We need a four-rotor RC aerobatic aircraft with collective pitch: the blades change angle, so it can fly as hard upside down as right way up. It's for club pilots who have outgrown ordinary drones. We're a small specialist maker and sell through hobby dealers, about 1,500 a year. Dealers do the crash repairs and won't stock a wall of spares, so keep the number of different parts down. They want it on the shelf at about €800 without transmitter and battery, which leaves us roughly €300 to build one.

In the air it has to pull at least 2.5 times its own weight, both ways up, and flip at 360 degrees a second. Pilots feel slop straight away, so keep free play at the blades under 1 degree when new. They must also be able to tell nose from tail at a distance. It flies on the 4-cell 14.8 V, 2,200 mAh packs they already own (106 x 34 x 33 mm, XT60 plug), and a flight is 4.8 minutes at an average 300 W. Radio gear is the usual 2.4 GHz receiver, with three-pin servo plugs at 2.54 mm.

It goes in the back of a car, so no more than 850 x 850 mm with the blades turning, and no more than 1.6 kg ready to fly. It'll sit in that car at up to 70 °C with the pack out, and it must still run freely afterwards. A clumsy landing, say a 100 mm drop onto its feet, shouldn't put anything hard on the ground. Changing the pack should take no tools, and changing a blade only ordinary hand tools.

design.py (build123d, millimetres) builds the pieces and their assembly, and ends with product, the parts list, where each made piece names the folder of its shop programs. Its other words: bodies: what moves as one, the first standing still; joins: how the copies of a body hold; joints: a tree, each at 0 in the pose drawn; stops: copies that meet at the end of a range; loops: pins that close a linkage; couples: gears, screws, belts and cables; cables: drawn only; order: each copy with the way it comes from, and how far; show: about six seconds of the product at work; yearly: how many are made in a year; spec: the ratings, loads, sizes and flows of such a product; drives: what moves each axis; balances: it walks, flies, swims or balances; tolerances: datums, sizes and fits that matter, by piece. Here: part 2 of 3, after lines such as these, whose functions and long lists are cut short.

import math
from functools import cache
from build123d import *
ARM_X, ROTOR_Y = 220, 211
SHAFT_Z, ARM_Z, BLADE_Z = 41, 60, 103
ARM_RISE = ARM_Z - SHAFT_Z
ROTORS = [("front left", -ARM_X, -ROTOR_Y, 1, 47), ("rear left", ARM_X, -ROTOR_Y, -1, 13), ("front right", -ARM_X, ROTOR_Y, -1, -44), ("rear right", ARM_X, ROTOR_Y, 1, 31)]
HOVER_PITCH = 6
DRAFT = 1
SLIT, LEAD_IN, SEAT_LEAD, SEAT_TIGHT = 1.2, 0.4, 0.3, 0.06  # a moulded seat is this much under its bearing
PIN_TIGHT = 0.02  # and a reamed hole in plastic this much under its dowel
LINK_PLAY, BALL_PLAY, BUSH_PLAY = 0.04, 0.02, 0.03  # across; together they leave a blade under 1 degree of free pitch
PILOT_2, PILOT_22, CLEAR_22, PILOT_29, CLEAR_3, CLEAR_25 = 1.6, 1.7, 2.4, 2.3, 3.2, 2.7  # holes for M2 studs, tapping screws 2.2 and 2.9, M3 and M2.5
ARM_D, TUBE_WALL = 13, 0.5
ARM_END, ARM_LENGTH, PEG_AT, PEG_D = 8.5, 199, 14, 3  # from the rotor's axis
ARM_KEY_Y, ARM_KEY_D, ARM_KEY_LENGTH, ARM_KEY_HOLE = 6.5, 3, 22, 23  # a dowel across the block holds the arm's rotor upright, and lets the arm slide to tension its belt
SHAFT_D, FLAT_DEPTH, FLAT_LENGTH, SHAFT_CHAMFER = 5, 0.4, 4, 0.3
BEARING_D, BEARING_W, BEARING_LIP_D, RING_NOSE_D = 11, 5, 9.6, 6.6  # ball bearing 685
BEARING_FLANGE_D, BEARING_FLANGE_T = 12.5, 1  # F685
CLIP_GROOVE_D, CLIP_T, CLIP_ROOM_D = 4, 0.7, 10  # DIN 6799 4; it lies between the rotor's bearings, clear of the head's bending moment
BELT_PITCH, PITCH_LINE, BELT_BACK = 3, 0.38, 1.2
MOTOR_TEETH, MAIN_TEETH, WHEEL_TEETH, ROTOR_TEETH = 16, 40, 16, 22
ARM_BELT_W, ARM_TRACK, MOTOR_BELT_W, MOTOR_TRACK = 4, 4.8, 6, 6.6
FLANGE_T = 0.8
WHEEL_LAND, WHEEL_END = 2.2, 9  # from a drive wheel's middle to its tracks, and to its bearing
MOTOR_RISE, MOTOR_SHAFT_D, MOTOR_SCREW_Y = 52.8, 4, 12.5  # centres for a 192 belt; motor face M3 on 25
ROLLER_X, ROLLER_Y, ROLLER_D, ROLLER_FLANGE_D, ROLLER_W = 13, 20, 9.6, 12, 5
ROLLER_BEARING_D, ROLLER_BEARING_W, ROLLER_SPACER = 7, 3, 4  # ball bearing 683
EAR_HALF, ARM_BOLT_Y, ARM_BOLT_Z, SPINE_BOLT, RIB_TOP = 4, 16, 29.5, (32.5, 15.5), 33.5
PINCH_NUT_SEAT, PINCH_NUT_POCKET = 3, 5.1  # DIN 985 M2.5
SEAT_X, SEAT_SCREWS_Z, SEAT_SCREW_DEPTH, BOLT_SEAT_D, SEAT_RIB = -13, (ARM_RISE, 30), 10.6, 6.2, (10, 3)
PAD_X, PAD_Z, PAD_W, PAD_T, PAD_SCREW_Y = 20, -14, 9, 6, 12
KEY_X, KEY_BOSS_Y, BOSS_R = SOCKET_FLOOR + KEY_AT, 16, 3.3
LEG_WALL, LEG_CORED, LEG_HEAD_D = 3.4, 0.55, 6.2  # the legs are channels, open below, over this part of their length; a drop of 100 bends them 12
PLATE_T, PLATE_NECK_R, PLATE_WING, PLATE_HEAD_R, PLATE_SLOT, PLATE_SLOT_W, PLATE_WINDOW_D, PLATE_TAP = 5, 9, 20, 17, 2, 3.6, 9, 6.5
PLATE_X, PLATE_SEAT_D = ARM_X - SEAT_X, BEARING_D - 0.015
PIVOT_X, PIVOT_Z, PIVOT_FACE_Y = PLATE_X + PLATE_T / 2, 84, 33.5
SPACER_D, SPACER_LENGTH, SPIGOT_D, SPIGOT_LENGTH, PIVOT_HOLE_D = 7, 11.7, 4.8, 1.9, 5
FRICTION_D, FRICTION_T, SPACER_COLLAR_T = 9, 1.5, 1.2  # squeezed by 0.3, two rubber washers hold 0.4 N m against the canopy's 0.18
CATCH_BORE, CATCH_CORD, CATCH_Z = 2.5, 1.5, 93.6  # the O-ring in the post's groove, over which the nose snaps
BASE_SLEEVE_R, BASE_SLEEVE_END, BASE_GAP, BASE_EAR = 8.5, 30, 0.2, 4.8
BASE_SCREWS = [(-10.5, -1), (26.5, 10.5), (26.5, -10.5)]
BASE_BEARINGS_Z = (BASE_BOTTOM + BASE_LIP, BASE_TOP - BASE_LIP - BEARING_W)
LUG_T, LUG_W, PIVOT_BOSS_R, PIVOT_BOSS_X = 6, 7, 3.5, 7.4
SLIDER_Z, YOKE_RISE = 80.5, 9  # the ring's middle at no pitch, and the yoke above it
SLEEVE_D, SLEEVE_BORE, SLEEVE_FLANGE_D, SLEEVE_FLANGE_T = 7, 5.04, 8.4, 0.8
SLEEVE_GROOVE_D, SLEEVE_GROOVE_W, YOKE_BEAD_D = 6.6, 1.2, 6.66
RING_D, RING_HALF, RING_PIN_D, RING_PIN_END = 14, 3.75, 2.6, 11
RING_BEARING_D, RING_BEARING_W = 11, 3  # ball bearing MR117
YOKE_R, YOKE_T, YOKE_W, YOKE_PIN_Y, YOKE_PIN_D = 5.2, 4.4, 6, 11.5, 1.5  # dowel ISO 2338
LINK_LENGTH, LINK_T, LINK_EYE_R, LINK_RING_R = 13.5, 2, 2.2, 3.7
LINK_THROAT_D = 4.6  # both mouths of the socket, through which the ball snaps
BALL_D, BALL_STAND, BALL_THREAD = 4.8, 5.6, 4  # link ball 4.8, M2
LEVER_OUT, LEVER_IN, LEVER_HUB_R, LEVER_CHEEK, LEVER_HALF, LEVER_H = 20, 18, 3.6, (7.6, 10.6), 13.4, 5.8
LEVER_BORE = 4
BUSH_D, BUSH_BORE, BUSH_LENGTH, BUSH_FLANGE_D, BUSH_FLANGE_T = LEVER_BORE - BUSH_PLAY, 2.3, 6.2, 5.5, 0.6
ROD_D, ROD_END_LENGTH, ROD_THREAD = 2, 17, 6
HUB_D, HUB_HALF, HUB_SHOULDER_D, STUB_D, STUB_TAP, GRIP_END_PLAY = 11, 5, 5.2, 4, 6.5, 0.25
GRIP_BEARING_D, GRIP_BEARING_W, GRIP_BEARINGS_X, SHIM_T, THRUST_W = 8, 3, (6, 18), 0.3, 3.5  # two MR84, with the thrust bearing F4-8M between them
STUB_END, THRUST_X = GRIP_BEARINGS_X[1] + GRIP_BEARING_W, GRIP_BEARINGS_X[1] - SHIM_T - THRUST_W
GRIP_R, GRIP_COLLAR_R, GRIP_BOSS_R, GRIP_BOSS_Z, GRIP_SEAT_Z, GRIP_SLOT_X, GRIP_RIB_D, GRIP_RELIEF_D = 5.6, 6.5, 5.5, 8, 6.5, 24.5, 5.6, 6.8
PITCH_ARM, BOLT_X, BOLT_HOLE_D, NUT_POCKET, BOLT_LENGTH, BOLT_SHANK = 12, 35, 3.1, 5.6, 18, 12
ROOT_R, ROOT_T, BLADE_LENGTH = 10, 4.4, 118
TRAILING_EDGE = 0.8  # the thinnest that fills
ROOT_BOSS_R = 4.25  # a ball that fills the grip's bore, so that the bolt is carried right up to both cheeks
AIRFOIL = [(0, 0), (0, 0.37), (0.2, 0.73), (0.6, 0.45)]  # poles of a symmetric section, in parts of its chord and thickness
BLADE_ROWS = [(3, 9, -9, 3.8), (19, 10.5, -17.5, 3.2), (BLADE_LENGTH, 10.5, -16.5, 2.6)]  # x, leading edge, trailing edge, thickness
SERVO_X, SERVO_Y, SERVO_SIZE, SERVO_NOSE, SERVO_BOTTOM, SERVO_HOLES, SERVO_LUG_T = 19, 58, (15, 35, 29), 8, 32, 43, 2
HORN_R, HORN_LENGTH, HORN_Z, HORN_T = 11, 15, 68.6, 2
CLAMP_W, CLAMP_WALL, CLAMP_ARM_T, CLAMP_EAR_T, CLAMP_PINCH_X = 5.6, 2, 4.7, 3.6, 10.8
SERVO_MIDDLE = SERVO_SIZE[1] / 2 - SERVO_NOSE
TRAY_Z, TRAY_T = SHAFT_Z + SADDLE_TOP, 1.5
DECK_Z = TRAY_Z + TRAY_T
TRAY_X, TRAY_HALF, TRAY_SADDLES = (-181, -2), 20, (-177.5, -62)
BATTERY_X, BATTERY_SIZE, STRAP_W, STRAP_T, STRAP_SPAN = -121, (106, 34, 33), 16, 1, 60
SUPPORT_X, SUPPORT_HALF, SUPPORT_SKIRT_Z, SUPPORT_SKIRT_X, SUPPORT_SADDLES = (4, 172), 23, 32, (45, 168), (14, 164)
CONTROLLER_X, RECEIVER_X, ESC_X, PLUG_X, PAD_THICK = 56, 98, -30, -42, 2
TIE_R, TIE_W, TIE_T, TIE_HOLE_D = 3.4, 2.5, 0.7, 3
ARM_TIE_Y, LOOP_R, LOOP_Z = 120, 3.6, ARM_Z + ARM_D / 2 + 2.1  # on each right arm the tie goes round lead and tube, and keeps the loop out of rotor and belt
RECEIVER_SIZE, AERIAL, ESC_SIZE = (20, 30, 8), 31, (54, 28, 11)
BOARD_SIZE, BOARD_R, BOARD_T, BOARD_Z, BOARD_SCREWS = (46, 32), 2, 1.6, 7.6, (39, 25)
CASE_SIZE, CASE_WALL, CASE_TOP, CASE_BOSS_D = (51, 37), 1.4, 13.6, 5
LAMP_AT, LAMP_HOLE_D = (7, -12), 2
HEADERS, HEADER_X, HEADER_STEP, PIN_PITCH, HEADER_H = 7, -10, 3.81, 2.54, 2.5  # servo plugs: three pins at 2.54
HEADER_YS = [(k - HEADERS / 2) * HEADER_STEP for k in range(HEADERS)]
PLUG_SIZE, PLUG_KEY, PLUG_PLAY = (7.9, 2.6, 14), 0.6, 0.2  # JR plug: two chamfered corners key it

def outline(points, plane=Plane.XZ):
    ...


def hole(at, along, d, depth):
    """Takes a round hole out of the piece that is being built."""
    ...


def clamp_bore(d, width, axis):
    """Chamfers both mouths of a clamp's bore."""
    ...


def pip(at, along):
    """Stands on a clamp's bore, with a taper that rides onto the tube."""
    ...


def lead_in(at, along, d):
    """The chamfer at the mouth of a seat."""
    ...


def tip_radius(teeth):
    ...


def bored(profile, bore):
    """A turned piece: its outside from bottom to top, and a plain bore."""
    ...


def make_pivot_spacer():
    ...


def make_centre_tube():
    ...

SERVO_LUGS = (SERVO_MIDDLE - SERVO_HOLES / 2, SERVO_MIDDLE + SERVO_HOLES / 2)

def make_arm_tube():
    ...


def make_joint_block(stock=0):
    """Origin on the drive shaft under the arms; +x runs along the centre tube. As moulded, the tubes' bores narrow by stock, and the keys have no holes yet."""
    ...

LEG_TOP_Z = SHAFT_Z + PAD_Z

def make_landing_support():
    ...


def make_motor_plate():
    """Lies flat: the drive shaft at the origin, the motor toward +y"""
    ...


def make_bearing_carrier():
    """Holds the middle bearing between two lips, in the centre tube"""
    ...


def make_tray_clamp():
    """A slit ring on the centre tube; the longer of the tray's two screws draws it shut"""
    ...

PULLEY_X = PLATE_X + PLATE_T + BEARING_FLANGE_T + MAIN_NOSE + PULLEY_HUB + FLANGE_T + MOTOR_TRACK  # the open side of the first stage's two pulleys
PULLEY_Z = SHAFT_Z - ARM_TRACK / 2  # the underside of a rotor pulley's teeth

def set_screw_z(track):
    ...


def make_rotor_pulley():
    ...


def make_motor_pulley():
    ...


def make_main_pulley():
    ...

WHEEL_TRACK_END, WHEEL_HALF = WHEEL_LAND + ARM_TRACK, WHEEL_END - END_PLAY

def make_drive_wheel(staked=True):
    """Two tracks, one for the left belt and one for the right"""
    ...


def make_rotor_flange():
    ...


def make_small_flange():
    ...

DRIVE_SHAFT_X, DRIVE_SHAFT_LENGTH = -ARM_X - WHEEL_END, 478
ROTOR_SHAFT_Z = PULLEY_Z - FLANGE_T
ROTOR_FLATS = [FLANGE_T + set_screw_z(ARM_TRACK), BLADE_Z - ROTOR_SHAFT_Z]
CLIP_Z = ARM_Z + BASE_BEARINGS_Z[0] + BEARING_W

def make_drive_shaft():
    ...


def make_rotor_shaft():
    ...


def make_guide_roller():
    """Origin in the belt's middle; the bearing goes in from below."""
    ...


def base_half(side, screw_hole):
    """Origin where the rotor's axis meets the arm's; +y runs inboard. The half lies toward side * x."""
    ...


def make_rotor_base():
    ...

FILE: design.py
def make_rotor_base_cap():
    return base_half(1, CLEAR_22)


SLEEVE_TOP = YOKE_RISE + YOKE_T / 2
SLEEVE_PROFILE = [(SLEEVE_FLANGE_D / 2, -RING_HALF - SLEEVE_FLANGE_T), (SLEEVE_FLANGE_D / 2, -RING_HALF), (SLEEVE_D / 2, -RING_HALF), (SLEEVE_D / 2, SLEEVE_TOP - 0.3), (SLEEVE_D / 2 - 0.3, SLEEVE_TOP)]


def make_slider_sleeve():
    """The yoke's bead snaps into its groove."""
    blank = bored(SLEEVE_PROFILE, SLEEVE_BORE)
    with BuildPart() as sleeve:
        add(blank)
        with BuildSketch(Plane.XY.offset(YOKE_RISE)):
            Circle(SLEEVE_D)
            Circle(SLEEVE_GROOVE_D / 2, mode=Mode.SUBTRACT)
        extrude(amount=SLEEVE_GROOVE_W / 2, both=True, mode=Mode.SUBTRACT)
    return sleeve.part


def make_slider_ring():
    seat, rib = (RING_BEARING_D - SEAT_TIGHT) / 2, RING_HALF - RING_BEARING_W
    half = [(seat - 0.5, rib), (seat, rib), (seat, RING_HALF - SEAT_LEAD), (seat + SEAT_LEAD, RING_HALF), (RING_D / 2 - 0.15, RING_HALF)]
    with BuildPart() as ring:
        revolve(outline([*half, (RING_D / 2, 0), *((r, -z) for r, z in half[::-1])]), Axis.Z)
        for side in (1, -1):
            pin = [(seat + 0.5, 0), (seat + 0.5, RING_PIN_D / 2), (RING_PIN_END - 0.4, RING_PIN_D / 2), (RING_PIN_END, RING_PIN_D / 2 - 0.4), (RING_PIN_END, 0)]
            revolve(outline([(side * x, r) for x, r in pin]), Axis.X)
    return ring.part


def make_yoke(drilled=True):
    """Origin at the level of its pins; its nose bears on the upper bearing's inner ring."""
    with BuildPart() as yoke:
        with BuildSketch():
            Circle(YOKE_R)
            RectangleRounded(YOKE_W, 2 * (YOKE_PIN_Y + LINK_EYE_R), 1)
            with Locations((0, YOKE_PIN_Y), (0, -YOKE_PIN_Y)):
                Rectangle(LINK_T + 0.2, 2 * LINK_EYE_R + 2, mode=Mode.SUBTRACT)
        extrude(amount=YOKE_T / 2, both=True)
        revolve(outline([(0, 0), (YOKE_R - 0.2, 0), (YOKE_R - 0.2, -YOKE_T / 2), (SLEEVE_FLANGE_D / 2 + 0.1, RING_HALF - YOKE_RISE), (0, RING_HALF - YOKE_RISE)]), Axis.Z)
        seat, bead = (SLEEVE_D - SEAT_TIGHT) / 2, YOKE_BEAD_D / 2
        revolve(outline([(0, -YOKE_RISE), (seat, -YOKE_RISE), (seat, -0.5), (bead, -0.1), (bead, SLEEVE_GROOVE_W / 2), (seat, SLEEVE_GROOVE_W / 2), (seat, YOKE_T), (0, YOKE_T)]), Axis.Z, mode=Mode.SUBTRACT)
        if drilled:
            for side in (1, -1):
                hole((-YOKE_W / 2, side * YOKE_PIN_Y, 0), (1, 0, 0), YOKE_PIN_D - PIN_TIGHT, YOKE_W)
                add(lead_in((YOKE_W / 2, side * YOKE_PIN_Y, 0), (-1, 0, 0), YOKE_PIN_D - PIN_TIGHT), mode=Mode.SUBTRACT)
    return yoke.part


def make_pitch_link():
    """Pin at the origin, socket toward +z; the socket snaps over the grip's ball."""
    with BuildPart() as link:
        with BuildSketch(Plane.YZ):
            Circle(LINK_EYE_R)
            with Locations((0, LINK_LENGTH)):
                Circle(LINK_RING_R)
            with Locations((0, LINK_LENGTH / 2)):
                Rectangle(3.4, LINK_LENGTH)
            Circle((YOKE_PIN_D + LINK_PLAY) / 2, mode=Mode.SUBTRACT)
            with Locations((0, LINK_LENGTH)):
                Circle(LINK_THROAT_D / 2, mode=Mode.SUBTRACT)
        extrude(amount=LINK_T / 2, both=True)
        for side in (1, -1):
            add(lead_in((side * LINK_T / 2, 0, 0), (-side, 0, 0), YOKE_PIN_D + LINK_PLAY), mode=Mode.SUBTRACT)
        with Locations((0, 0, LINK_LENGTH)):
            Sphere((BALL_D + BALL_PLAY) / 2, rotation=(0, 90, 0), mode=Mode.SUBTRACT)
    return link.part


LEVER_SLOT_W, LEVER_SLOT_END, LEVER_BALL_DEPTH = RING_PIN_D + LINK_PLAY, LEVER_OUT - 2.5, 5


def pitch_lever(side, bore=LEVER_BORE):
    """Origin on its pivot, which is reamed in line. The fork points to -y; the arm for the pushrod hangs on the side * x cheek."""
    inner, outer = LEVER_CHEEK
    with BuildPart() as lever:
        with BuildSketch() as plan:
            Polygon((-outer, -LEVER_OUT - 3), (-inner, -LEVER_OUT - 3), (-inner, 4.6), (inner, 4.6), (inner, -LEVER_OUT - 3), (outer, -LEVER_OUT - 3), (outer, 7.4), (-outer, 7.4), align=None)
            fillet(plan.vertices().group_by(Axis.Y)[-1], 2.5)
        extrude(amount=LEVER_H / 2, both=True)
        for way in (1, -1):
            with BuildSketch(Plane.YZ.offset(way * inner)):
                Circle(LEVER_HUB_R)
            extrude(amount=way * (LEVER_HALF - inner))
        with BuildSketch():
            with Locations((side * (LEVER_HALF - 1.8), 0)):
                RectangleRounded(4.4, 6.2, 0.8)
        extrude(amount=-LEVER_IN - 2.8, taper=DRAFT)
        split(bisect_by=Plane((side * LEVER_HALF, 0, 0), z_dir=(-side, 0, 0)))
        with BuildSketch(Plane.YZ):
            Circle(bore / 2)
            with Locations((-LEVER_SLOT_END - 5, 0)):
                SlotOverall(10, LEVER_SLOT_W)
        extrude(amount=LEVER_HALF, both=True, mode=Mode.SUBTRACT)
        hole((side * LEVER_HALF, 0, -LEVER_IN), (-side, 0, 0), PILOT_2, LEVER_BALL_DEPTH)
    return lever.part


def make_right_hand_lever():
    return pitch_lever(1)


def make_left_hand_lever():
    return pitch_lever(-1)


BUSH_PROFILE = [(BUSH_D / 2 - 0.2, 0), (BUSH_D / 2, 0.2), (BUSH_D / 2, BUSH_LENGTH), (BUSH_FLANGE_D / 2, BUSH_LENGTH), (BUSH_FLANGE_D / 2, BUSH_LENGTH + BUSH_FLANGE_T)]


def make_lever_bush():
    return bored(BUSH_PROFILE, BUSH_BORE)


def make_servo_clamp():
    """A slit ring on the arm; the servo's lug is screwed under its long ear."""
    with BuildPart() as clamp:
        with BuildSketch(Plane.XZ):
            Circle(ARM_D / 2 + CLAMP_WALL)
            Polygon((0, -CLAMP_ARM_T), (SERVO_X + 3.5, -CLAMP_ARM_T), (SERVO_X + 3.5, 0), (0, 0), align=None)
            Polygon((0, SLIT), (CLAMP_PINCH_X + 2.8, SLIT), (CLAMP_PINCH_X + 2.8, SLIT + CLAMP_EAR_T), (0, SLIT + CLAMP_EAR_T), align=None)
            Circle(ARM_D / 2, mode=Mode.SUBTRACT)
            Rectangle(SERVO_X, SLIT, align=Align.MIN, mode=Mode.SUBTRACT)
        extrude(amount=CLAMP_W / 2, both=True)
        clamp_bore(ARM_D, CLAMP_W, Axis.Y)
        pip(Vector(-ARM_D / 2, 0, 0), Vector(1, 0, 0))
        hole((CLAMP_PINCH_X, 0, SLIT), (0, 0, 1), CLEAR_22, CLAMP_EAR_T)
        for x in (CLAMP_PINCH_X, SERVO_X):
            hole((x, 0, 0), (0, 0, -1), PILOT_22, CLAMP_ARM_T)
    return clamp.part


# The linkage as it stands at HOVER_PITCH, for a right-hand unit: x toward the servo, y inboard from the rotor
GRIP_BALL = Vector(0, PITCH_ARM, 0).rotate(Axis.X, HOVER_PITCH)
LINK_LEAN = math.degrees(math.asin((GRIP_BALL.Y - YOKE_PIN_Y) / LINK_LENGTH))
RING_Z = BLADE_Z + GRIP_BALL.Z - LINK_LENGTH * math.cos(math.radians(LINK_LEAN)) - YOKE_RISE
LEVER_ANGLE = -math.degrees(math.atan2(RING_Z - SLIDER_Z, LEVER_OUT))
LEVER_BALL = Vector(0, LEVER_OUT, SLIDER_Z) + Vector(LEVER_HALF + BALL_STAND, 0, -LEVER_IN).rotate(Axis.X, LEVER_ANGLE)
HORN_ANGLE = math.degrees(math.asin((LEVER_BALL.Y - LEVER_OUT) / HORN_R))
HORN_BALL = Vector(SERVO_X, ROTOR_Y - SERVO_Y, HORN_Z - BALL_STAND) + Vector(HORN_R, 0, 0).rotate(Axis.Z, HORN_ANGLE)
ROD_CENTRES = (HORN_BALL - LEVER_BALL).length
ROD_LENGTH = round(ROD_CENTRES - 2 * (ROD_END_LENGTH - ROD_THREAD))


def make_pushrod():
    with BuildPart() as rod:
        Cylinder(ROD_D / 2, ROD_LENGTH)
    return rod.part


# ---- Rotor head

STUB_ROOT = GRIP_BEARINGS_X[0] - GRIP_END_PLAY  # the blade's pull takes up this play
HUB_PROFILE = [(HUB_D / 2, HUB_HALF - 1), (HUB_D / 2 - 1, HUB_HALF), (HUB_SHOULDER_D / 2, HUB_HALF), (HUB_SHOULDER_D / 2, STUB_ROOT), (STUB_D / 2, STUB_ROOT), (STUB_D / 2, STUB_END - SEAT_LEAD), (STUB_D / 2 - SEAT_LEAD, STUB_END)]
STUB_CORE_D, STUB_DRILL = 2.05, STUB_TAP + 1.2


def make_hub():
    """Its stubs lie along x, the rotor shaft goes through along z, the set screw enters from +y."""
    with BuildPart() as hub:
        revolve(outline([(-STUB_END, 0), *((-x, r) for r, x in HUB_PROFILE[::-1]), *((x, r) for r, x in HUB_PROFILE), (STUB_END, 0)]), Axis.X)
        hole((0, 0, -HUB_D), (0, 0, 1), SHAFT_D, 2 * HUB_D)
        hole((0, 0, 0), (0, 1, 0), 3, HUB_D)
        for side in (1, -1):
            hole((side * STUB_END, 0, 0), (-side, 0, 0), 2.5, STUB_TAP)
            hole((side * STUB_END, 0, 0), (-side, 0, 0), STUB_CORE_D, STUB_DRILL)
    return hub.part


GRIP_RIB = (GRIP_BEARINGS_X[0] + GRIP_BEARING_W, THRUST_X)
GRIP_END = BOLT_X + GRIP_BOSS_R
GRIP_SEAT_R, GRIP_BORE_R = (GRIP_BEARING_D - SEAT_TIGHT) / 2, GRIP_BEARING_D / 2 + 0.2
# The bore, as x and radius: from the hub's side to the rib's outer face, and from there out through the fork
GRIP_INNER_ROOM = [(BALL_STAND, GRIP_SEAT_R + SEAT_LEAD), (BALL_STAND + SEAT_LEAD, GRIP_SEAT_R), (GRIP_RIB[0], GRIP_SEAT_R), (GRIP_RIB[0], GRIP_RELIEF_D / 2), (GRIP_RIB[0] + 0.6, GRIP_RIB_D / 2 + 0.1), (GRIP_RIB[1], GRIP_RIB_D / 2)]
GRIP_OUTER_ROOM = [(GRIP_RIB[1], GRIP_SEAT_R), (STUB_END, GRIP_SEAT_R), (STUB_END + 0.6, GRIP_BORE_R), (GRIP_END + 1, GRIP_BORE_R + 0.18)]
GRIP_ROOM = GRIP_INNER_ROOM + GRIP_OUTER_ROOM


def make_blade_grip():
    """From the rotor's axis along x, pitch arm toward +y. Alike above and below, so that it serves both hands."""
    with BuildPart() as grip:
        revolve(outline([(BALL_STAND, 0), (BALL_STAND, GRIP_COLLAR_R), (BALL_STAND + 2.2, GRIP_COLLAR_R), (BALL_STAND + 3, GRIP_R), (BOLT_X, GRIP_R + 0.2), (BOLT_X + 1, 0)]), Axis.X)
        boss = [(0, GRIP_BOSS_Z), (GRIP_BOSS_R - 1.2, GRIP_BOSS_Z), (GRIP_BOSS_R - 0.2, GRIP_BOSS_Z - 1)]
        revolve(outline([(BOLT_X + r, z) for r, z in (*boss, (GRIP_BOSS_R + 0.6, 0), *((r, -z) for r, z in boss[::-1]))]), Axis((BOLT_X, 0, 0), (0, 0, 1)))
        extrude(outline([(BALL_STAND, 4), (BALL_STAND + 8, 4), (BALL_STAND + 4, PITCH_ARM), (BALL_STAND, PITCH_ARM)], Plane.XY), amount=1.8, both=True)
        revolve(outline([(BALL_STAND, PITCH_ARM), (BALL_STAND, PITCH_ARM + 2.5), (BALL_STAND + 4.8, PITCH_ARM + 2.5), (BALL_STAND + 5.8, PITCH_ARM + 1.5), (BALL_STAND + 5.8, PITCH_ARM)], Plane.XY), Axis((0, PITCH_ARM, 0), (1, 0, 0)))
        revolve(outline([(GRIP_ROOM[0][0], 0), *GRIP_ROOM, (GRIP_ROOM[-1][0], 0)]), Axis.X, mode=Mode.SUBTRACT)
        with Locations((GRIP_SLOT_X, 0, 0)):
            Box(20, 20, ROOT_T, align=(Align.MIN, Align.CENTER, Align.CENTER), mode=Mode.SUBTRACT)
        hole((BOLT_X, 0, -GRIP_BOSS_Z), (0, 0, 1), BOLT_HOLE_D, 2 * GRIP_BOSS_Z)
        for side in (1, -1):
            with BuildSketch(Plane.XY.offset(side * GRIP_SEAT_Z)):
                with Locations((BOLT_X, 0)):
                    RegularPolygon(NUT_POCKET / 2, 6, major_radius=False)
            extrude(amount=side * 3, mode=Mode.SUBTRACT)
        hole((BALL_STAND, PITCH_ARM, 0), (1, 0, 0), PILOT_2, BALL_THREAD + 0.6)
    return grip.part


def airfoil(x, lead, trail, thickness):
    """The upper half of a section, with a blunt trailing edge."""
    with BuildSketch(Plane.YZ.offset(x)) as sketch:
        with BuildLine():
            Bezier(*((lead + (trail - lead) * along, thickness * up) for along, up in AIRFOIL), (trail, TRAILING_EDGE / 2))
            Polyline((trail, TRAILING_EDGE / 2), (trail, 0), (lead, 0))
        make_face()
    return sketch.sketch


def make_blade():
    """Bolt at the origin, leading edge toward +y."""
    with BuildPart() as blade:
        loft([airfoil(*row) for row in BLADE_ROWS], ruled=True)
        mirror(about=Plane.XY)
        edge = [(0, -ROOT_T / 2), (ROOT_R - 1.2, -ROOT_T / 2), (ROOT_R, -ROOT_T / 2 + 1.2), (ROOT_R, ROOT_T / 2 - 1.2), (ROOT_R - 1.2, ROOT_T / 2), (0, ROOT_T / 2)]
        revolve(outline(edge), Axis.Z)
        Sphere(ROOT_BOSS_R)
        hole((0, 0, -ROOT_T), (0, 0, 1), BOLT_HOLE_D, 2 * ROOT_T)
    return blade.part


# ---- Flight controller

def make_controller_board():
    with BuildPart() as board:
        with BuildSketch():
            RectangleRounded(*BOARD_SIZE, BOARD_R)
            with GridLocations(*BOARD_SCREWS, 2, 2):
                Circle(CLEAR_22 / 2, mode=Mode.SUBTRACT)
            with Locations(*[(HEADER_X, y) for y in HEADER_YS]):
                with GridLocations(PIN_PITCH, 0, 3, 1):
                    Circle(0.5, mode=Mode.SUBTRACT)
        extrude(amount=BOARD_T)
    return board.part


def make_controller_base():
    with BuildPart() as base:
        with BuildSketch():
            RectangleRounded(*CASE_SIZE, 4)
        extrude(amount=CASE_WALL)
        with BuildSketch():
            with GridLocations(*BOARD_SCREWS, 2, 2):
                Circle(CASE_BOSS_D / 2)
        extrude(amount=BOARD_Z, taper=DRAFT)
        with BuildSketch(Plane.XY.offset(BOARD_Z)):
            with GridLocations(*BOARD_SCREWS, 2, 2):
                Circle(PILOT_22 / 2 + 0.05)
        extrude(amount=-BOARD_Z, taper=0.6, mode=Mode.SUBTRACT)
    return base.part


COVER_RIM_Z = CASE_WALL + 0.2


def plug_section(play):
    x, y, key = PLUG_SIZE[0] / 2 + play, PLUG_SIZE[1] / 2 + play, PLUG_KEY + 0.7 * play
    return outline([(x, y), (-x, y), (-x, key - y), (key - x, -y), (x - key, -y), (x, key - y)], Plane.XY)


def cover_room():
    with BuildSketch(Plane.XY.offset(COVER_RIM_Z)) as sketch:
        RectangleRounded(CASE_SIZE[0] - 2 * CASE_WALL, CASE_SIZE[1] - 2 * CASE_WALL, 4 - CASE_WALL)
    with BuildPart() as room:
        extrude(sketch.sketch, amount=CASE_TOP - CASE_WALL - COVER_RIM_Z, taper=DRAFT)
        fillet(room.edges().group_by(Axis.Z)[-1], 0.6)
    return room.part


def make_controller_cover():
    """Its rim stays 0.2 clear of the base; its four tubes press the board onto the base's bosses. Its window lets each plug in one way round only."""
    room, keyway = cover_room(), plug_section(PLUG_PLAY)
    with BuildPart() as cover:
        with BuildSketch(Plane.XY.offset(COVER_RIM_Z)):
            RectangleRounded(*CASE_SIZE, 4)
        extrude(amount=CASE_TOP - COVER_RIM_Z, taper=DRAFT)
        chamfer(cover.edges().group_by(Axis.Z)[-1], 0.6)
        add(room, mode=Mode.SUBTRACT)
        with BuildSketch(Plane.XY.offset(BOARD_Z + BOARD_T)):
            with GridLocations(*BOARD_SCREWS, 2, 2):
                Circle(CASE_BOSS_D / 2 - 0.1)
        extrude(amount=CASE_TOP - BOARD_Z - BOARD_T - 0.5)
        with BuildSketch(Plane.XY.offset(BOARD_Z)):
            with GridLocations(*BOARD_SCREWS, 2, 2):
                Circle(CLEAR_22 / 2)
            with Locations(*[(HEADER_X, y) for y in HEADER_YS]):
                add(keyway)
            with Locations((HEADER_X, sum(HEADER_YS) / HEADERS)):
                Rectangle(2 * PIN_PITCH, HEADER_YS[-1] - HEADER_YS[0])
            with Locations(LAMP_AT):
                Circle(LAMP_HOLE_D / 2)
        extrude(amount=CASE_TOP, mode=Mode.SUBTRACT)
    return cover.part


FOAM_PAD, FOAM_R = (18, 26), 2


def make_foam_pad():
    """Double-sided foam tape."""
    with BuildPart() as pad:
        with BuildSketch():
            RectangleRounded(*FOAM_PAD, FOAM_R)
        extrude(amount=PAD_THICK)
    return pad.part


# ---- Bought parts, to their sizes

def revolved(points):
    with BuildPart() as piece:
        revolve(outline(points), Axis.Z)
    return piece.part


def plain_ring(bore, outside, width):
    return revolved([(bore / 2, 0), (outside / 2, 0), (outside / 2, width), (bore / 2, width)])


def bearing(bore, outside, width, flanged=False):
    """Outer ring with its shields, and inner ring."""
    split_r, shield_r = bore / 2 + 0.16 * (outside - bore), outside / 2 - 0.16 * (outside - bore)
    r = split_r + 0.05
    rim = [(outside / 2, width - BEARING_FLANGE_T), (BEARING_FLANGE_D / 2, width - BEARING_FLANGE_T), (BEARING_FLANGE_D / 2, width)] if flanged else [(outside / 2, width)]
    outer = revolved([(r, 0.3), (shield_r, 0.3), (shield_r, 0), (outside / 2, 0), *rim, (shield_r, width), (shield_r, width - 0.3), (r, width - 0.3)])
    return outer, plain_ring(bore, 2 * split_r, width)


def socket_screw(d, length, head, key):
    """ISO 4762; with no head, the set screw ISO 4026."""
    top = d if head else 0
    crown = [(d / 2, 0), (head / 2, 0), (head / 2, 0.9 * d), (head / 2 - 0.08 * d, d)] if head else [(d / 2, 0)]
    with BuildPart() as screw:
        revolve(outline([(0, -length), (0.38 * d, -length), (d / 2, 0.12 * d - length), *crown, (0, top)]), Axis.Z)
        with BuildSketch(Plane.XY.offset(top)):
            RegularPolygon(key / 2, 6, major_radius=False)
        extrude(amount=-0.5 * d, mode=Mode.SUBTRACT)
    return screw.part


def pan_screw(d, length, pointed=True):
    head, top = 0.95 * d, 0.83 * d
    tip = [(0.1 * d, -length), (d / 2, 0.8 * d - length)] if pointed else [(0.38 * d, -length), (d / 2, 0.12 * d - length)]
    with BuildPart() as screw:
        revolve(outline([(0, -length), *tip, (d / 2, 0), (head, 0), (head, 0.48 * d), (0.63 * d, top), (0, top)]), Axis.Z)
        with BuildSketch(Plane.XY.offset(top)):
            Rectangle(d, 0.2 * d)
            Rectangle(0.2 * d, d)
        extrude(amount=-0.4 * d, mode=Mode.SUBTRACT)
    return screw.part


def hex_nut(d, flats, hexagon, height):
    """What stands above the hexagon holds a nylon ring."""
    with BuildPart() as nut:
        with BuildSketch():
            RegularPolygon(flats / 2, 6, major_radius=False)
        extrude(amount=hexagon)
        if height > hexagon:
            revolve(outline([(0, hexagon), (0.47 * flats, hexagon), (0.4 * flats, height), (0, height)]), Axis.Z)
        hole((0, 0, 0), (0, 0, 1), d, height)
    return nut.part


def make_shaft_clip():
    with BuildPart() as clip:
        with BuildSketch():
            Circle(4.5)
            Circle(CLIP_GROOVE_D / 2, mode=Mode.SUBTRACT)
            Polygon((0, -1.67), (1.2, -1.67), (5, -2.4), (5, 2.4), (1.2, 1.67), (0, 1.67), align=None, mode=Mode.SUBTRACT)
        extrude(amount=CLIP_T)
    return clip.part


def dowel(d, length):
    """ISO 2338."""
    r, c = d / 2, 0.1 * d
    return revolved([(0, 0), (r - c, 0), (r, c), (r, length - c), (r - c, length), (0, length)])


def make_canopy_catch():
    with BuildPart() as ring:
        Torus((CATCH_BORE + CATCH_CORD) / 2, CATCH_CORD / 2)
    return ring.part


def make_link_ball():
    """The ball's centre at the origin, its thread toward -z."""
    with BuildPart() as stud:
        revolve(outline([(0, 0), (1.2, 0), (1.2, -3), (1.7, -3.8), (1.7, -BALL_STAND), (1, -BALL_STAND), (1, -BALL_STAND - BALL_THREAD), (0, -BALL_STAND - BALL_THREAD)]), Axis.Z)
        with BuildSketch(Plane.XY.offset(-BALL_STAND)):
            RegularPolygon(1.75, 6, major_radius=False)
        extrude(amount=1.8)
        Sphere(BALL_D / 2)
    return stud.part


def make_ball_link():
    """Socket at the origin, shank along +x. Its thread is tight on the rod, and turning it sets the pitch."""
    with BuildPart() as link:
        Cylinder(LINK_RING_R, LINK_T)
        revolve(outline([(2.8, 0), (2.8, 0.9), (7, 2), (ROD_END_LENGTH, 2), (ROD_END_LENGTH, 0)]), Axis.X)
        Sphere((BALL_D + BALL_PLAY) / 2, mode=Mode.SUBTRACT)
        hole((ROD_END_LENGTH, 0, 0), (-1, 0, 0), ROD_D, ROD_THREAD + 2)
    return link.part


SERVO_TOP, SERVO_LUG_Z, SPLINE_D, SPLINE_TOP = SERVO_BOTTOM + SERVO_SIZE[2], ARM_Z - CLAMP_ARM_T - SERVO_LUG_T, 5, HORN_Z + 0.6


def make_servo():
    with BuildPart() as servo:
        with BuildSketch(Plane.XY.offset(SERVO_BOTTOM)):
            with Locations((0, SERVO_MIDDLE)):
                RectangleRounded(*SERVO_SIZE[:2], 1.2)
        extrude(amount=SERVO_SIZE[2])
        chamfer(servo.edges().filter_by(Plane.XY), 0.6)
        with BuildSketch(Plane.XY.offset(SERVO_LUG_Z)):
            with Locations((0, SERVO_MIDDLE)):
                RectangleRounded(SERVO_SIZE[0] - 2, SERVO_HOLES + 6, 1.2)
            with Locations(*[(0, y) for y in SERVO_LUGS]):
                Circle(CLEAR_22 / 2, mode=Mode.SUBTRACT)
        extrude(amount=SERVO_LUG_T)
        with BuildSketch(Plane.XY.offset(SERVO_TOP)):
            Circle(6.5)
            with Locations((0, 11)):
                RectangleRounded(11, 18, 3)
        extrude(amount=2.5)
        hole((0, 0, SERVO_TOP - 3), (0, 0, 1), SPLINE_D + 0.1, 6)
    return servo.part


def make_servo_output():
    """Its spline, which keys the horn, is drawn plain"""
    return revolved([(0, SERVO_TOP - 3), (SPLINE_D / 2, SERVO_TOP - 3), (SPLINE_D / 2, SPLINE_TOP), (1, SPLINE_TOP), (1, SPLINE_TOP - 6), (0, SPLINE_TOP - 6)])


def make_servo_horn():
    with BuildPart() as horn:
        with BuildSketch(Plane.XY.offset(HORN_Z)):
            Circle(4)
            with Locations((HORN_LENGTH, 0)):
                Circle(2.6)
            Polygon((0.4, -3.9), (HORN_LENGTH, -2.6), (HORN_LENGTH, 2.6), (0.4, 3.9), align=None)
        extrude(amount=HORN_T)
        with BuildSketch(Plane.XY.offset(HORN_Z)):
            Circle(4)
        extrude(amount=-3.2)
        hole((0, 0, SPLINE_TOP), (0, 0, -1), SPLINE_D, 5)
        hole((0, 0, SPLINE_TOP), (0, 0, 1), 2.2, 5)
        for x in (HORN_LENGTH, HORN_R):
            hole((x, 0, HORN_Z), (0, 0, 1), 2.1, HORN_T)
    return horn.part


MOTOR_D, MOTOR_LENGTH, MOTOR_FACE, MOTOR_NOSE = 35, 32, 6, 19


def make_motor_stator():
    """The mounting face at z = 0, the body toward -z."""
    with BuildPart() as stator:
        r = MOTOR_SHAFT_D / 2 + 0.05
        revolve(outline([(r, 0), (MOTOR_D / 2 - 1.5, 0), (MOTOR_D / 2, -1.5), (MOTOR_D / 2, -MOTOR_FACE), (14, -MOTOR_FACE), (14, 5 - MOTOR_LENGTH), (r, 5 - MOTOR_LENGTH)]), Axis.Z)
        for side in (1, -1):
            hole((side * MOTOR_SCREW_Y, 0, 0), (0, 0, -1), 3, MOTOR_FACE)
    return stator.part


def make_motor_rotor():
    with BuildPart() as rotor:
        r, rim = MOTOR_SHAFT_D / 2, -MOTOR_FACE - 0.5
        revolve(outline([(0, MOTOR_NOSE), (r, MOTOR_NOSE), (r, 4 - MOTOR_LENGTH), (14.3, 4 - MOTOR_LENGTH), (14.3, rim), (MOTOR_D / 2, rim), (MOTOR_D / 2, 3 - MOTOR_LENGTH), (MOTOR_D / 2 - 3, -MOTOR_LENGTH), (0, -MOTOR_LENGTH)]), Axis.Z)
        with BuildSketch(Plane.XY.offset(-MOTOR_LENGTH)):
            with PolarLocations(9.5, 6):
                Circle(3)
        extrude(amount=4, mode=Mode.SUBTRACT)
        with Locations((0, MOTOR_SHAFT_D - FLAT_DEPTH, MOTOR_NOSE)):
            Box(MOTOR_SHAFT_D, MOTOR_SHAFT_D, 26, mode=Mode.SUBTRACT)
    return rotor.part


def make_motor_belt():
    """Lies flat: the main pulley at the origin, the motor's toward +y. Drawn without its teeth"""
    big, small = tip_radius(MAIN_TEETH), tip_radius(MOTOR_TEETH)
    lean = math.degrees(math.asin((big - small) / MOTOR_RISE))
    with BuildPart() as belt:
        with BuildSketch():
            for back, mode in ((BELT_BACK, Mode.ADD), (0, Mode.SUBTRACT)):
                with BuildLine():
                    low = CenterArc((0, 0), big + back, 180 - lean, 180 + 2 * lean)
                    high = CenterArc((0, MOTOR_RISE), small + back, lean, 180 - 2 * lean)
                    Line(low @ 1, high @ 0)
                    Line(high @ 1, low @ 0)
                make_face(mode=mode)
        extrude(amount=MOTOR_BELT_W / 2, both=True)
    return belt.part


def arm_belt(hand, twist):
    """Origin on the rotor's axis. The upper run from the drive wheel twists onto the pulley's twist * x side. Drawn without its teeth"""
    pulley_r, wheel_r, roller_r = (r + BELT_BACK / 2 for r in (tip_radius(ROTOR_TEETH), tip_radius(WHEEL_TEETH), ROLLER_D / 2))
    track = WHEEL_LAND + ARM_TRACK / 2
    leave = math.atan2(ROLLER_Y, ROLLER_X) - math.acos((pulley_r + roller_r) / math.hypot(ROLLER_X, ROLLER_Y))

    def edge(out):
        """The belt's face, out from its middle, round the pulley and past the roller."""
        r, s = pulley_r + out, roller_r - out
        on_roller = [(hand * (ROLLER_X - s * math.cos(a)), ROLLER_Y - s * math.sin(a)) for a in (leave, leave / 2, 0)]
        off_pulley = (hand * r * math.cos(leave), r * math.sin(leave))
        return [Edge.make_three_point_arc((-hand * r, 0), (0, -r), off_pulley), Edge.make_line(off_pulley, on_roller[0]), Edge.make_three_point_arc(*on_roller)]

    def run(side):
        end = Vector(side * (ROLLER_X - roller_r), ROLLER_Y, 0) if side == hand else Vector(side * pulley_r, 0, 0)
        start = Vector(track, ROTOR_Y, side * twist * wheel_r)
        sections = []
        for k in range(9):
            t = k / 8
            turn = math.pi / 2 * t * t * (3 - 2 * t)
            out = Vector(side * math.sin(turn), 0, side * twist * math.cos(turn))
            sections.append(Wire.make_rect(BELT_BACK, ARM_BELT_W, Plane(start + (end - start) * t, x_dir=out, z_dir=(0, 1, 0))))
        return Solid.make_loft(sections)

    inner, outer = edge(-BELT_BACK / 2), edge(BELT_BACK / 2)
    wrap = Face(Wire([*inner, *outer, Edge.make_line(inner[0] @ 0, outer[0] @ 0), Edge.make_line(inner[2] @ 1, outer[2] @ 1)]))
    with BuildPart() as belt:
        extrude(wrap, amount=ARM_BELT_W / 2, both=True)
        add([run(1), run(-1)])
        with BuildSketch(Plane.YZ.offset(track)):
            with Locations((ROTOR_Y, 0)):
                Circle(wheel_r + BELT_BACK / 2)
                Circle(wheel_r - BELT_BACK / 2, mode=Mode.SUBTRACT)
                Rectangle(20, 20, align=(Align.MAX, Align.CENTER), mode=Mode.SUBTRACT)
        extrude(amount=ARM_BELT_W / 2, both=True)
    return belt.part


def cased(size, radius):
    """A unit in its case or shrink sleeve, lying on z = 0."""
    with BuildPart() as unit:
        Box(*size, align=(Align.CENTER, Align.CENTER, Align.MIN))
        fillet(unit.edges(), radius)
    return unit.part


def make_receiver():
    case = cased(RECEIVER_SIZE, 1)
    with BuildPart() as receiver:
        add(case)
        with BuildSketch(Plane.XY.offset(RECEIVER_SIZE[2])):
            with Locations((6, 0)):
                Circle(0.6)
        extrude(amount=AERIAL)
    return receiver.part

def make_battery_strap():
    with BuildPart() as strap:
        with BuildSketch(Plane.YZ):
            for grow, mode in ((STRAP_T, Mode.ADD), (0, Mode.SUBTRACT)):
                half, top = BATTERY_SIZE[1] / 2 + grow, TRAY_T + BATTERY_SIZE[2] + grow
                with BuildLine():
                    FilletPolyline((-half, -grow), (-half, top), (half, top), (half, -grow), radius=2 + grow)
                    Line((half, -grow), (-half, -grow))
                make_face(mode=mode)
        extrude(amount=STRAP_W / 2, both=True)
    return strap.part


def make_cable_tie():
    """Drawn shut round the deck, whose top is at z = 0, and without its head"""
    with BuildPart() as tie:
        with BuildSketch(Plane.YZ):
            for grow, mode in ((TIE_T, Mode.ADD), (0, Mode.SUBTRACT)):
                r, under = TIE_R + grow, -TRAY_T - grow
                with BuildLine():
                    CenterArc((0, TIE_R), r, 0, 180)
                    Polyline((-r, TIE_R), (-r, under), (r, under), (r, TIE_R))
                make_face(mode=mode)
        extrude(amount=TIE_W / 2, both=True)
    return tie.part


def make_arm_tie():
    """Drawn shut round the arm, whose axis is y, and both runs of the lead that lies on it. Without its head"""
    rise = LOOP_Z - ARM_Z
    lean = math.degrees(math.asin((ARM_D / 2 - LOOP_R) / rise))
    with BuildPart() as tie:
        with BuildSketch(Plane.XZ):
            for grow, mode in ((TIE_T, Mode.ADD), (0, Mode.SUBTRACT)):
                with BuildLine():
                    low = CenterArc((0, 0), ARM_D / 2 + grow, 180 - lean, 180 + 2 * lean)
                    high = CenterArc((0, rise), LOOP_R + grow, lean, 180 - 2 * lean)
                    Line(low @ 1, high @ 0)
                    Line(high @ 1, low @ 0)
                make_face(mode=mode)
        extrude(amount=TIE_W / 2, both=True)
    return tie.part


XT60, XT60_NOSE = (16, 15.6, 8), 7


def make_supply_tie():
    """Drawn shut round the tray, whose top is at z = 0, the speed controller and the socket that lies on it. Without its head"""
    side, top = ESC_SIZE[1] / 2, PAD_THICK + ESC_SIZE[2]
    half = [(side, -TRAY_T), (side, top - 1.7), (XT60[1] / 2, top + XT60[2])]
    with BuildPart() as tie:
        with BuildSketch(Plane.YZ):
            loop = Polygon(*half, *((-y, z) for y, z in half[::-1]), align=None)
            offset(amount=TIE_T)
            add(loop, mode=Mode.SUBTRACT)
        extrude(amount=TIE_W / 2, both=True)
    return tie.part


def xt60_section(shrink):
    half, top = XT60[1] / 2 - shrink, XT60[2] - shrink
    return outline([(-half, shrink), (half - 2, shrink), (half, shrink + 2), (half, top - 2), (half - 2, top), (-half, top)], Plane.YZ)


def make_supply_socket():
    with BuildPart() as socket:
        extrude(xt60_section(0), amount=XT60[0])
        extrude(xt60_section(0.9), amount=XT60_NOSE, mode=Mode.SUBTRACT)
    return socket.part


def make_battery_plug():
    with BuildPart() as plug:
        extrude(xt60_section(0), amount=XT60_NOSE - XT60[0])
        extrude(xt60_section(0.88), amount=XT60_NOSE)
    return plug.part


def header_pins(side=0.64):
    with BuildSketch() as pins:
        with GridLocations(PIN_PITCH, 0, 3, 1):
            Rectangle(side, side)
    return pins.sketch


def make_pin_header():
    with BuildPart() as header:
        Box(3 * PIN_PITCH, PIN_PITCH, HEADER_H, align=(Align.CENTER, Align.CENTER, Align.MIN))
        extrude(header_pins(), amount=HEADER_H + 6)
        extrude(header_pins(), amount=-3)
    return header.part


def make_lead_plug():
    with BuildPart() as plug:
        extrude(plug_section(0), amount=PLUG_SIZE[2])
        extrude(header_pins(0.6), amount=7, mode=Mode.SUBTRACT)
    return plug.part


# ---- Places

def facing(at, way, across=None):
    """A place whose z points along way."""
    return Plane(at, x_dir=across, z_dir=way).location


def spot(place, at=(0, 0, 0)):
    return [round(v, 3) for v in (place * Pos(*at)).position]


def way(place, along):
    return [round(v, 5) for v in (place * Pos(*along)).position - place.position]


X, Y, Z = Vector(1, 0, 0), Vector(0, 1, 0), Vector(0, 0, 1)
SIDES = (1, -1)


class Unit:
    """Where the pieces of one arm and its rotor stand."""

    def __init__(self, number, name, x, y, hand, heading):
        self.number, self.name, self.hand, self.twist = number, name, hand, 1 if x > 0 else -1
        self.foot = Pos(x, y, 0) * Rot(0, 0, 0 if y < 0 else 180)
        self.base = self.foot * Pos(0, 0, ARM_Z)
        self.shaft = Pos(x, y, 0) * Rot(0, 0, heading)
        self.ring = self.foot * Pos(0, 0, RING_Z)
        self.sleeve = self.shaft * Pos(0, 0, RING_Z)
        self.yoke = self.sleeve * Pos(0, 0, YOKE_RISE)
        self.hub = self.shaft * Pos(0, 0, BLADE_Z)
        self.stubs = [self.hub * Rot(0, 0, turn) for turn in (0, 180)]
        self.grips = [stub * Rot(hand * HOVER_PITCH + (hand < 0) * 180, 0, 0) for stub in self.stubs]
        self.links = [self.yoke * Rot(0, 0, turn + (hand < 0) * 180) * Pos(0, YOKE_PIN_Y, 0) * Rot(-LINK_LEAN, 0, 0) for turn in (0, 180)]
        self.lever = self.foot * Pos(0, LEVER_OUT, SLIDER_Z) * Rot(LEVER_ANGLE, 0, 0)
        self.roller = self.foot * Pos(hand * ROLLER_X, ROLLER_Y, SHAFT_Z)
        self.servo = self.foot * Pos(hand * SERVO_X, ROTOR_Y - SERVO_Y, 0)
        self.horn = self.servo * Rot(0, 0, HORN_ANGLE if hand > 0 else 180 - HORN_ANGLE)
        self.clamps = [self.base * Pos(0, ROTOR_Y - SERVO_Y + lug, 0) * Rot(0, 0, 180 * (hand < 0)) for lug in SERVO_LUGS]
        low, high = (Vector(hand * p.X, p.Y, p.Z) for p in (LEVER_BALL, HORN_BALL))
        along = (high - low).normalized()
        self.rod = self.foot * facing((low + high) / 2, along)
        self.rod_ends = [self.foot * facing(at, axis - along * axis.dot(along), along * sense) for at, axis, sense in ((low, X * hand, 1), (high, -Z, -1))]

    def copies(self, piece, each=1):
        return [f"{piece}-{self.number * each + k + 1}" for k in range(each)]


UNITS = [Unit(k, *row) for k, row in enumerate(ROTORS)]
STUBS = [p for u in UNITS for p in u.stubs]
GRIPS = [p for u in UNITS for p in u.grips]
LINKS = [p for u in UNITS for p in u.links]
CLAMPS = [p for u in UNITS for p in u.clamps]
BLOCKS = [Pos(-ARM_X, 0, SHAFT_Z), Pos(ARM_X, 0, SHAFT_Z) * Rot(0, 0, 180)]
WHEELS = [facing((x, 0, SHAFT_Z), X, -Z) for x in (-ARM_X, ARM_X)]
PLATE = facing((PLATE_X, 0, SHAFT_Z), X, Y)
MOTOR = PLATE * Pos(0, MOTOR_RISE, 0)
MAIN_PULLEY_AT, MOTOR_PULLEY_AT = facing((PULLEY_X, 0, SHAFT_Z), -X, -Z), facing((PULLEY_X, 0, SHAFT_Z + MOTOR_RISE), -X, Z)
CARRIER = facing((0, 0, SHAFT_Z), X)
SHAFT_BEARINGS = [*(b * facing((WHEEL_END, 0, 0), X) for b in BLOCKS), CARRIER * Pos(0, 0, -BEARING_W / 2)]
PLATE_BEARING = PLATE * Pos(0, 0, PLATE_T + BEARING_FLANGE_T - BEARING_W)
BASE_BEARINGS = [u.base * Pos(0, 0, z) for u in UNITS for z in BASE_BEARINGS_Z]
RING_BEARINGS = [u.ring * Pos(0, 0, z) for u in UNITS for z in (-RING_HALF, RING_HALF - RING_BEARING_W)]
GRIP_BEARINGS = [s * facing((x, 0, 0), X) for s in STUBS for x in GRIP_BEARINGS_X]
ROLLER_BEARINGS = [u.roller * Pos(0, 0, -ROLLER_BEARING_W / 2) for u in UNITS]
ARM_KEYS = [b * facing((SEAT_X, side * ARM_KEY_Y, ARM_RISE), X) for b in BLOCKS for side in SIDES]
ARM_BOLTS = [b * facing((-EAR_HALF, side * ARM_BOLT_Y, ARM_BOLT_Z), -X) for b in BLOCKS for side in SIDES]
SPINE_BOLTS = [b * facing((SPINE_BOLT[0], -EAR_HALF, SPINE_BOLT[1]), -Y) for b in BLOCKS]
PINCH_BOLTS = ARM_BOLTS + SPINE_BOLTS
PINCH_NUTS = [*(b * facing((PINCH_NUT_SEAT, side * ARM_BOLT_Y, ARM_BOLT_Z), X, Y) for b in BLOCKS for side in SIDES), *(b * facing((SPINE_BOLT[0], PINCH_NUT_SEAT, SPINE_BOLT[1]), Y, X) for b in BLOCKS)]
KEY_SCREWS = [b * facing((KEY_X, side * KEY_BOSS_Y, 0), Y * side) for b in BLOCKS for side in SIDES]
MOTOR_SCREWS = [MOTOR * Pos(side * MOTOR_SCREW_Y, 0, PLATE_T) for side in SIDES]
SUPPORTS = [Pos(side * (ARM_X - PAD_X), 0, 0) for side in (-1, 1)]
SPACERS = [facing((PIVOT_X, side * PLATE_WING, PIVOT_Z), Y * side) for side in SIDES]
SADDLES = [Pos(x, 0, SHAFT_Z) for x in (*TRAY_SADDLES, *SUPPORT_SADDLES)]
BUSHES = [u.foot * facing((side * PIVOT_BOSS_X, LEVER_OUT, SLIDER_Z), X * side) for u in UNITS for side in SIDES]
ON_FOAM = DECK_Z + PAD_THICK
CONTROLLER = Pos(CONTROLLER_X, 0, ON_FOAM)
HEADER_PLACES = [CONTROLLER * Pos(HEADER_X, y, BOARD_Z + BOARD_T) for y in HEADER_YS]
ESC_TOP = ON_FOAM + ESC_SIZE[2]
FOAM_PLACES = [Pos(x, 0, DECK_Z) for x in (CONTROLLER_X - 14, CONTROLLER_X + 14, RECEIVER_X, ESC_X - 15, ESC_X + 15)]
# The slack of a servo's lead, out to its tie, round the loop and back: x toward the craft's middle from the servo, y outward, z
LEAD_LOOPS = {
    -1: [(0, 83, 29), (1, 96, 14), (-2.5, 103, 7.5), (-2, 111.5, 4), (3.5, 115, 3.5), (9, 111, 4), (8.5, 103, 7.5), (3, 95, 13), (4, 81, 25), (10, 66, 28)],
    1: [(-1, 84, 42), (-5, 96, 62), *((x, y, LOOP_Z) for x, y in ((-17, 108), (-SERVO_X - 1.5, ARM_TIE_Y), (-25.5, 130), (-29.5, 139), (-25, 144.5), (-18.5, 142.5), (-17, 133), (-SERVO_X + 1.5, ARM_TIE_Y), (-12, 109))), (0, 99, 60), (4, 88, 42), (10, 72, 31)],
}
LEAD_TIE = ((2, 95, 14), (0, 11, -10))


def by_servo(x, y, at):
    return Vector(math.copysign(ARM_X - SERVO_X - at[0], x), math.copysign(at[1], y), at[2])


TIES = [facing(by_servo(x, y, at), by_servo(x, y, tuple(Vector(at) + along)) - by_servo(x, y, at)) for _, x, y, *_ in ROTORS if y < 0 for at, along in [LEAD_TIE]]
ARM_TIES = [Pos(x, ARM_TIE_Y, ARM_Z) for _, x, y, *_ in ROTORS if y > 0]
SET_SCREW_R = SHAFT_D / 2 - FLAT_DEPTH
SHORT_SET, LONG_SET, WASHER_T, LARGE_WASHER_T = 4, 6, 0.5, 0.8
SUPPLY_D, PHASE_D, PHASE_Y, PHASE_ZS, BULLET_XS, BULLET = 3.4, 3, 21.5, (60.5, 64.5, 68.5), (34, 53, 72), (4.8, 18)


if __name__ == "__main__":
    outer_685, inner_685 = bearing(SHAFT_D, BEARING_D, BEARING_W)
    outer_f685, inner_f685 = bearing(SHAFT_D, BEARING_D, BEARING_W, flanged=True)
    outer_683, inner_683 = bearing(3, ROLLER_BEARING_D, ROLLER_BEARING_W)
    outer_117, inner_117 = bearing(SLEEVE_D, RING_BEARING_D, RING_BEARING_W)
    outer_84, inner_84 = bearing(STUB_D, GRIP_BEARING_D, GRIP_BEARING_W)
    thrust_fixed, thrust_turning = plain_ring(STUB_D + 0.2, GRIP_BEARING_D, THRUST_W - 1), plain_ring(STUB_D, GRIP_BEARING_D - 0.2, 1)
    screw_22x6, screw_22x9, screw_22x13 = (pan_screw(2.2, length) for length in (6.5, 9.5, 13))
    screw_29x9, screw_29x13 = (pan_screw(2.9, length) for length in (9.5, 13))
    short_set_screw, long_set_screw = (socket_screw(3, length, 0, 1.5) for length in (SHORT_SET, LONG_SET))
    pinch_bolt, pinch_nut = socket_screw(2.5, 12, 4.5, 2), hex_nut(2.5, 5, 2.3, 3.5)
    blade_bolt, blade_nut = socket_screw(3, BOLT_LENGTH, 5.5, 2.5), hex_nut(3, 5.5, 2.4, 4)
    grip_screw, shim = socket_screw(2.5, 6, 4.5, 2), plain_ring(STUB_D + 0.05, 6, SHIM_T)
    washer_25, washer_3 = plain_ring(CLEAR_25, 6, WASHER_T), plain_ring(CLEAR_3, 7, WASHER_T)
    motor_screw, pivot_screw, pivot_washer = socket_screw(3, 10, 5.5, 2.5), socket_screw(3, 20, 5.5, 2.5), plain_ring(CLEAR_3, 9, LARGE_WASHER_T)
    horn_screw, horn_nut, link_pin = pan_screw(2, 6, False), hex_nut(2, 4, 1.6, 1.6), dowel(YOKE_PIN_D, YOKE_W)
    arm_key, friction_washer = dowel(ARM_KEY_D, ARM_KEY_LENGTH), plain_ring(PIVOT_HOLE_D, FRICTION_D, FRICTION_T)
    cable_tie, arm_tie, bullet = make_cable_tie(), make_arm_tie(), plain_ring(PHASE_D, *BULLET)
    roller_spacer, clip, ball, ball_link = plain_ring(3.1, 4.3, ROLLER_SPACER), make_shaft_clip(), make_link_ball(), make_ball_link()
    block, support, saddle, spacer, wheel = make_joint_block(), make_landing_support(), make_tray_clamp(), make_pivot_spacer(), make_drive_wheel()
    arm, base, base_cap, rotor_shaft = make_arm_tube(), make_rotor_base(), make_rotor_base_cap(), make_rotor_shaft()
    rotor_pulley, rotor_flange, small_flange, roller = make_rotor_pulley(), make_rotor_flange(), make_small_flange(), make_guide_roller()
    sleeve, ring, yoke, link, bush = make_slider_sleeve(), make_slider_ring(), make_yoke(), make_pitch_link(), make_lever_bush()
    right_lever, left_lever, hub, grip, blade = make_right_hand_lever(), make_left_hand_lever(), make_hub(), make_blade_grip(), make_blade()
    clamp, servo, output, horn, rod = make_servo_clamp(), make_servo(), make_servo_output(), make_servo_horn(), make_pushrod()
    strap, foam, header, plug, tie = make_battery_strap(), make_foam_pad(), make_pin_header(), make_lead_plug(), plain_ring(6, 7.4, TIE_W)
    belts = [u.foot * Pos(0, 0, SHAFT_Z) * arm_belt(u.hand, u.twist) for u in UNITS]
    assembly = Compound(children=[
        Pos(0, 0, SHAFT_Z) * make_centre_tube(),  # Centre tube-1
        *[b * block for b in BLOCKS],  # Joint block
        *[p * screw_29x9 for p in KEY_SCREWS],  # Key screw
        *[p * arm_key for p in ARM_KEYS],  # Arm key
        *[p * washer_25 for p in PINCH_BOLTS],  # Pinch washer
        *[p * Pos(0, 0, WASHER_T) * pinch_bolt for p in PINCH_BOLTS],  # Pinch bolt
        *[p * pinch_nut for p in PINCH_NUTS],  # Pinch nut
        CARRIER * make_bearing_carrier(),  # Bearing carrier-1
        *[p * outer_685 for p in SHAFT_BEARINGS],  # Shaft bearing outer
        *[p * inner_685 for p in SHAFT_BEARINGS],  # Shaft bearing inner
        facing((DRIVE_SHAFT_X, 0, SHAFT_Z), X, -Z) * make_drive_shaft(),  # Drive shaft-1
        *[w * wheel for w in WHEELS],  # Drive wheel
        *[w * Pos(0, 0, z) * small_flange for w in WHEELS for z in (WHEEL_TRACK_END, -WHEEL_TRACK_END - FLANGE_T)],  # Small flange
        *[w * facing((SET_SCREW_R + LONG_SET, 0, 0), X) * long_set_screw for w in WHEELS],  # Wheel set screw
        PLATE * make_motor_plate(),  # Motor plate-1
        PLATE_BEARING * outer_f685,  # Plate bearing outer-1
        PLATE_BEARING * inner_f685,  # Plate bearing inner-1
        *[PLATE * Pos(0, z, PLATE_T) * screw_29x13 for z in SEAT_SCREWS_Z],  # Plate screw
        MOTOR * make_motor_stator(),  # Motor stator-1
        MOTOR * make_motor_rotor(),  # Motor rotor-1
        *[p * washer_3 for p in MOTOR_SCREWS],  # Motor washer
        *[p * Pos(0, 0, WASHER_T) * motor_screw for p in MOTOR_SCREWS],  # Motor screw
        MAIN_PULLEY_AT * make_main_pulley(),  # Main pulley-1
        MOTOR_PULLEY_AT * make_motor_pulley(),  # Motor pulley-1
        MOTOR_PULLEY_AT * Pos(0, 0, -FLANGE_T) * small_flange,  # Small flange-5
        *[p * facing((d / 2 - FLAT_DEPTH + SHORT_SET, 0, set_screw_z(MOTOR_TRACK)), X) * short_set_screw for p, d in ((MAIN_PULLEY_AT, SHAFT_D), (MOTOR_PULLEY_AT, MOTOR_SHAFT_D))],  # Drive set screw
        facing((PULLEY_X - MOTOR_TRACK / 2, 0, SHAFT_Z), X, Y) * make_motor_belt(),  # Motor belt-1
        *[p * support for p in SUPPORTS],  # Landing support
        *[p * facing((0, side * PAD_SCREW_Y, LEG_TOP_Z - LEG_WALL), -Z) * screw_29x9 for p in SUPPORTS for side in SIDES],  # Support screw
        *[u.base * Pos(0, ARM_END, 0) * arm for u in UNITS],  # Arm tube
        *[u.base * base for u in UNITS],  # Rotor base
        *[u.base * base_cap for u in UNITS],  # Rotor base cap
        *[u.base * facing((BASE_EAR, y, z), X) * screw_22x9 for u in UNITS for y, z in BASE_SCREWS],  # Base screw
        *[p * outer_685 for p in BASE_BEARINGS],  # Rotor bearing outer
        *[p * inner_685 for p in BASE_BEARINGS],  # Rotor bearing inner
        *[u.shaft * Pos(0, 0, ROTOR_SHAFT_Z) * Rot(0, 0, 90) * rotor_shaft for u in UNITS],  # Rotor shaft
        *[u.shaft * Pos(0, 0, CLIP_Z) * clip for u in UNITS],  # Shaft clip
        *[u.shaft * Pos(0, 0, PULLEY_Z) * Rot(0, 0, 90) * rotor_pulley for u in UNITS],  # Rotor pulley
        *[u.shaft * Pos(0, 0, ROTOR_SHAFT_Z) * rotor_flange for u in UNITS],  # Rotor flange
        *[u.shaft * facing((0, SET_SCREW_R + SHORT_SET, ROTOR_SHAFT_Z + z), Y) * short_set_screw for u in UNITS for z in ROTOR_FLATS],  # Rotor set screw
        belts[0],  # Front left belt-1
        belts[1],  # Rear left belt-1
        belts[2],  # Front right belt-1
        belts[3],  # Rear right belt-1
        *[u.roller * roller for u in UNITS],  # Guide roller
        *[p * outer_683 for p in ROLLER_BEARINGS],  # Roller bearing outer
        *[p * inner_683 for p in ROLLER_BEARINGS],  # Roller bearing inner
        *[p * Pos(0, 0, ROLLER_BEARING_W) * roller_spacer for p in ROLLER_BEARINGS],  # Roller spacer
        *[p * Rot(180, 0, 0) * screw_29x13 for p in ROLLER_BEARINGS],  # Roller screw
        *[u.sleeve * sleeve for u in UNITS],  # Slider sleeve
        *[u.ring * ring for u in UNITS],  # Slider ring
        *[p * outer_117 for p in RING_BEARINGS],  # Slider bearing outer
        *[p * inner_117 for p in RING_BEARINGS],  # Slider bearing inner
        *[u.yoke * yoke for u in UNITS],  # Yoke
        *[p * link for p in LINKS],  # Pitch link
        *[p * facing((-YOKE_W / 2, 0, 0), X) * link_pin for p in LINKS],  # Link pin
        *[u.lever * right_lever for u in UNITS if u.hand > 0],  # Right-hand pitch lever
        *[u.lever * left_lever for u in UNITS if u.hand < 0],  # Left-hand pitch lever
        *[u.lever * facing((u.hand * (LEVER_HALF + BALL_STAND), 0, -LEVER_IN), X * u.hand) * ball for u in UNITS],  # Lever ball
        *[p * bush for p in BUSHES],  # Lever bush
        *[p * Pos(0, 0, BUSH_LENGTH + BUSH_FLANGE_T) * screw_22x13 for p in BUSHES],  # Lever screw
        *[u.hub * hub for u in UNITS],  # Hub
        *[p * grip for p in GRIPS],  # Blade grip
        *[p * outer_84 for p in GRIP_BEARINGS],  # Grip bearing outer
        *[p * inner_84 for p in GRIP_BEARINGS],  # Grip bearing inner
        *[s * facing((THRUST_X + THRUST_W, 0, 0), X) * shim for s in STUBS],  # Grip shim
        *[s * facing((THRUST_X, 0, 0), X) * thrust_fixed for s in STUBS],  # Thrust bearing housing washer
        *[s * facing((THRUST_X + THRUST_W - 1, 0, 0), X) * thrust_turning for s in STUBS],  # Thrust bearing shaft washer
        *[s * facing((STUB_END, 0, 0), X) * washer_25 for s in STUBS],  # Grip washer
        *[s * facing((STUB_END + WASHER_T, 0, 0), X) * grip_screw for s in STUBS],  # Grip screw
        *[p * facing((0, PITCH_ARM, 0), -X) * ball for p in GRIPS],  # Grip ball
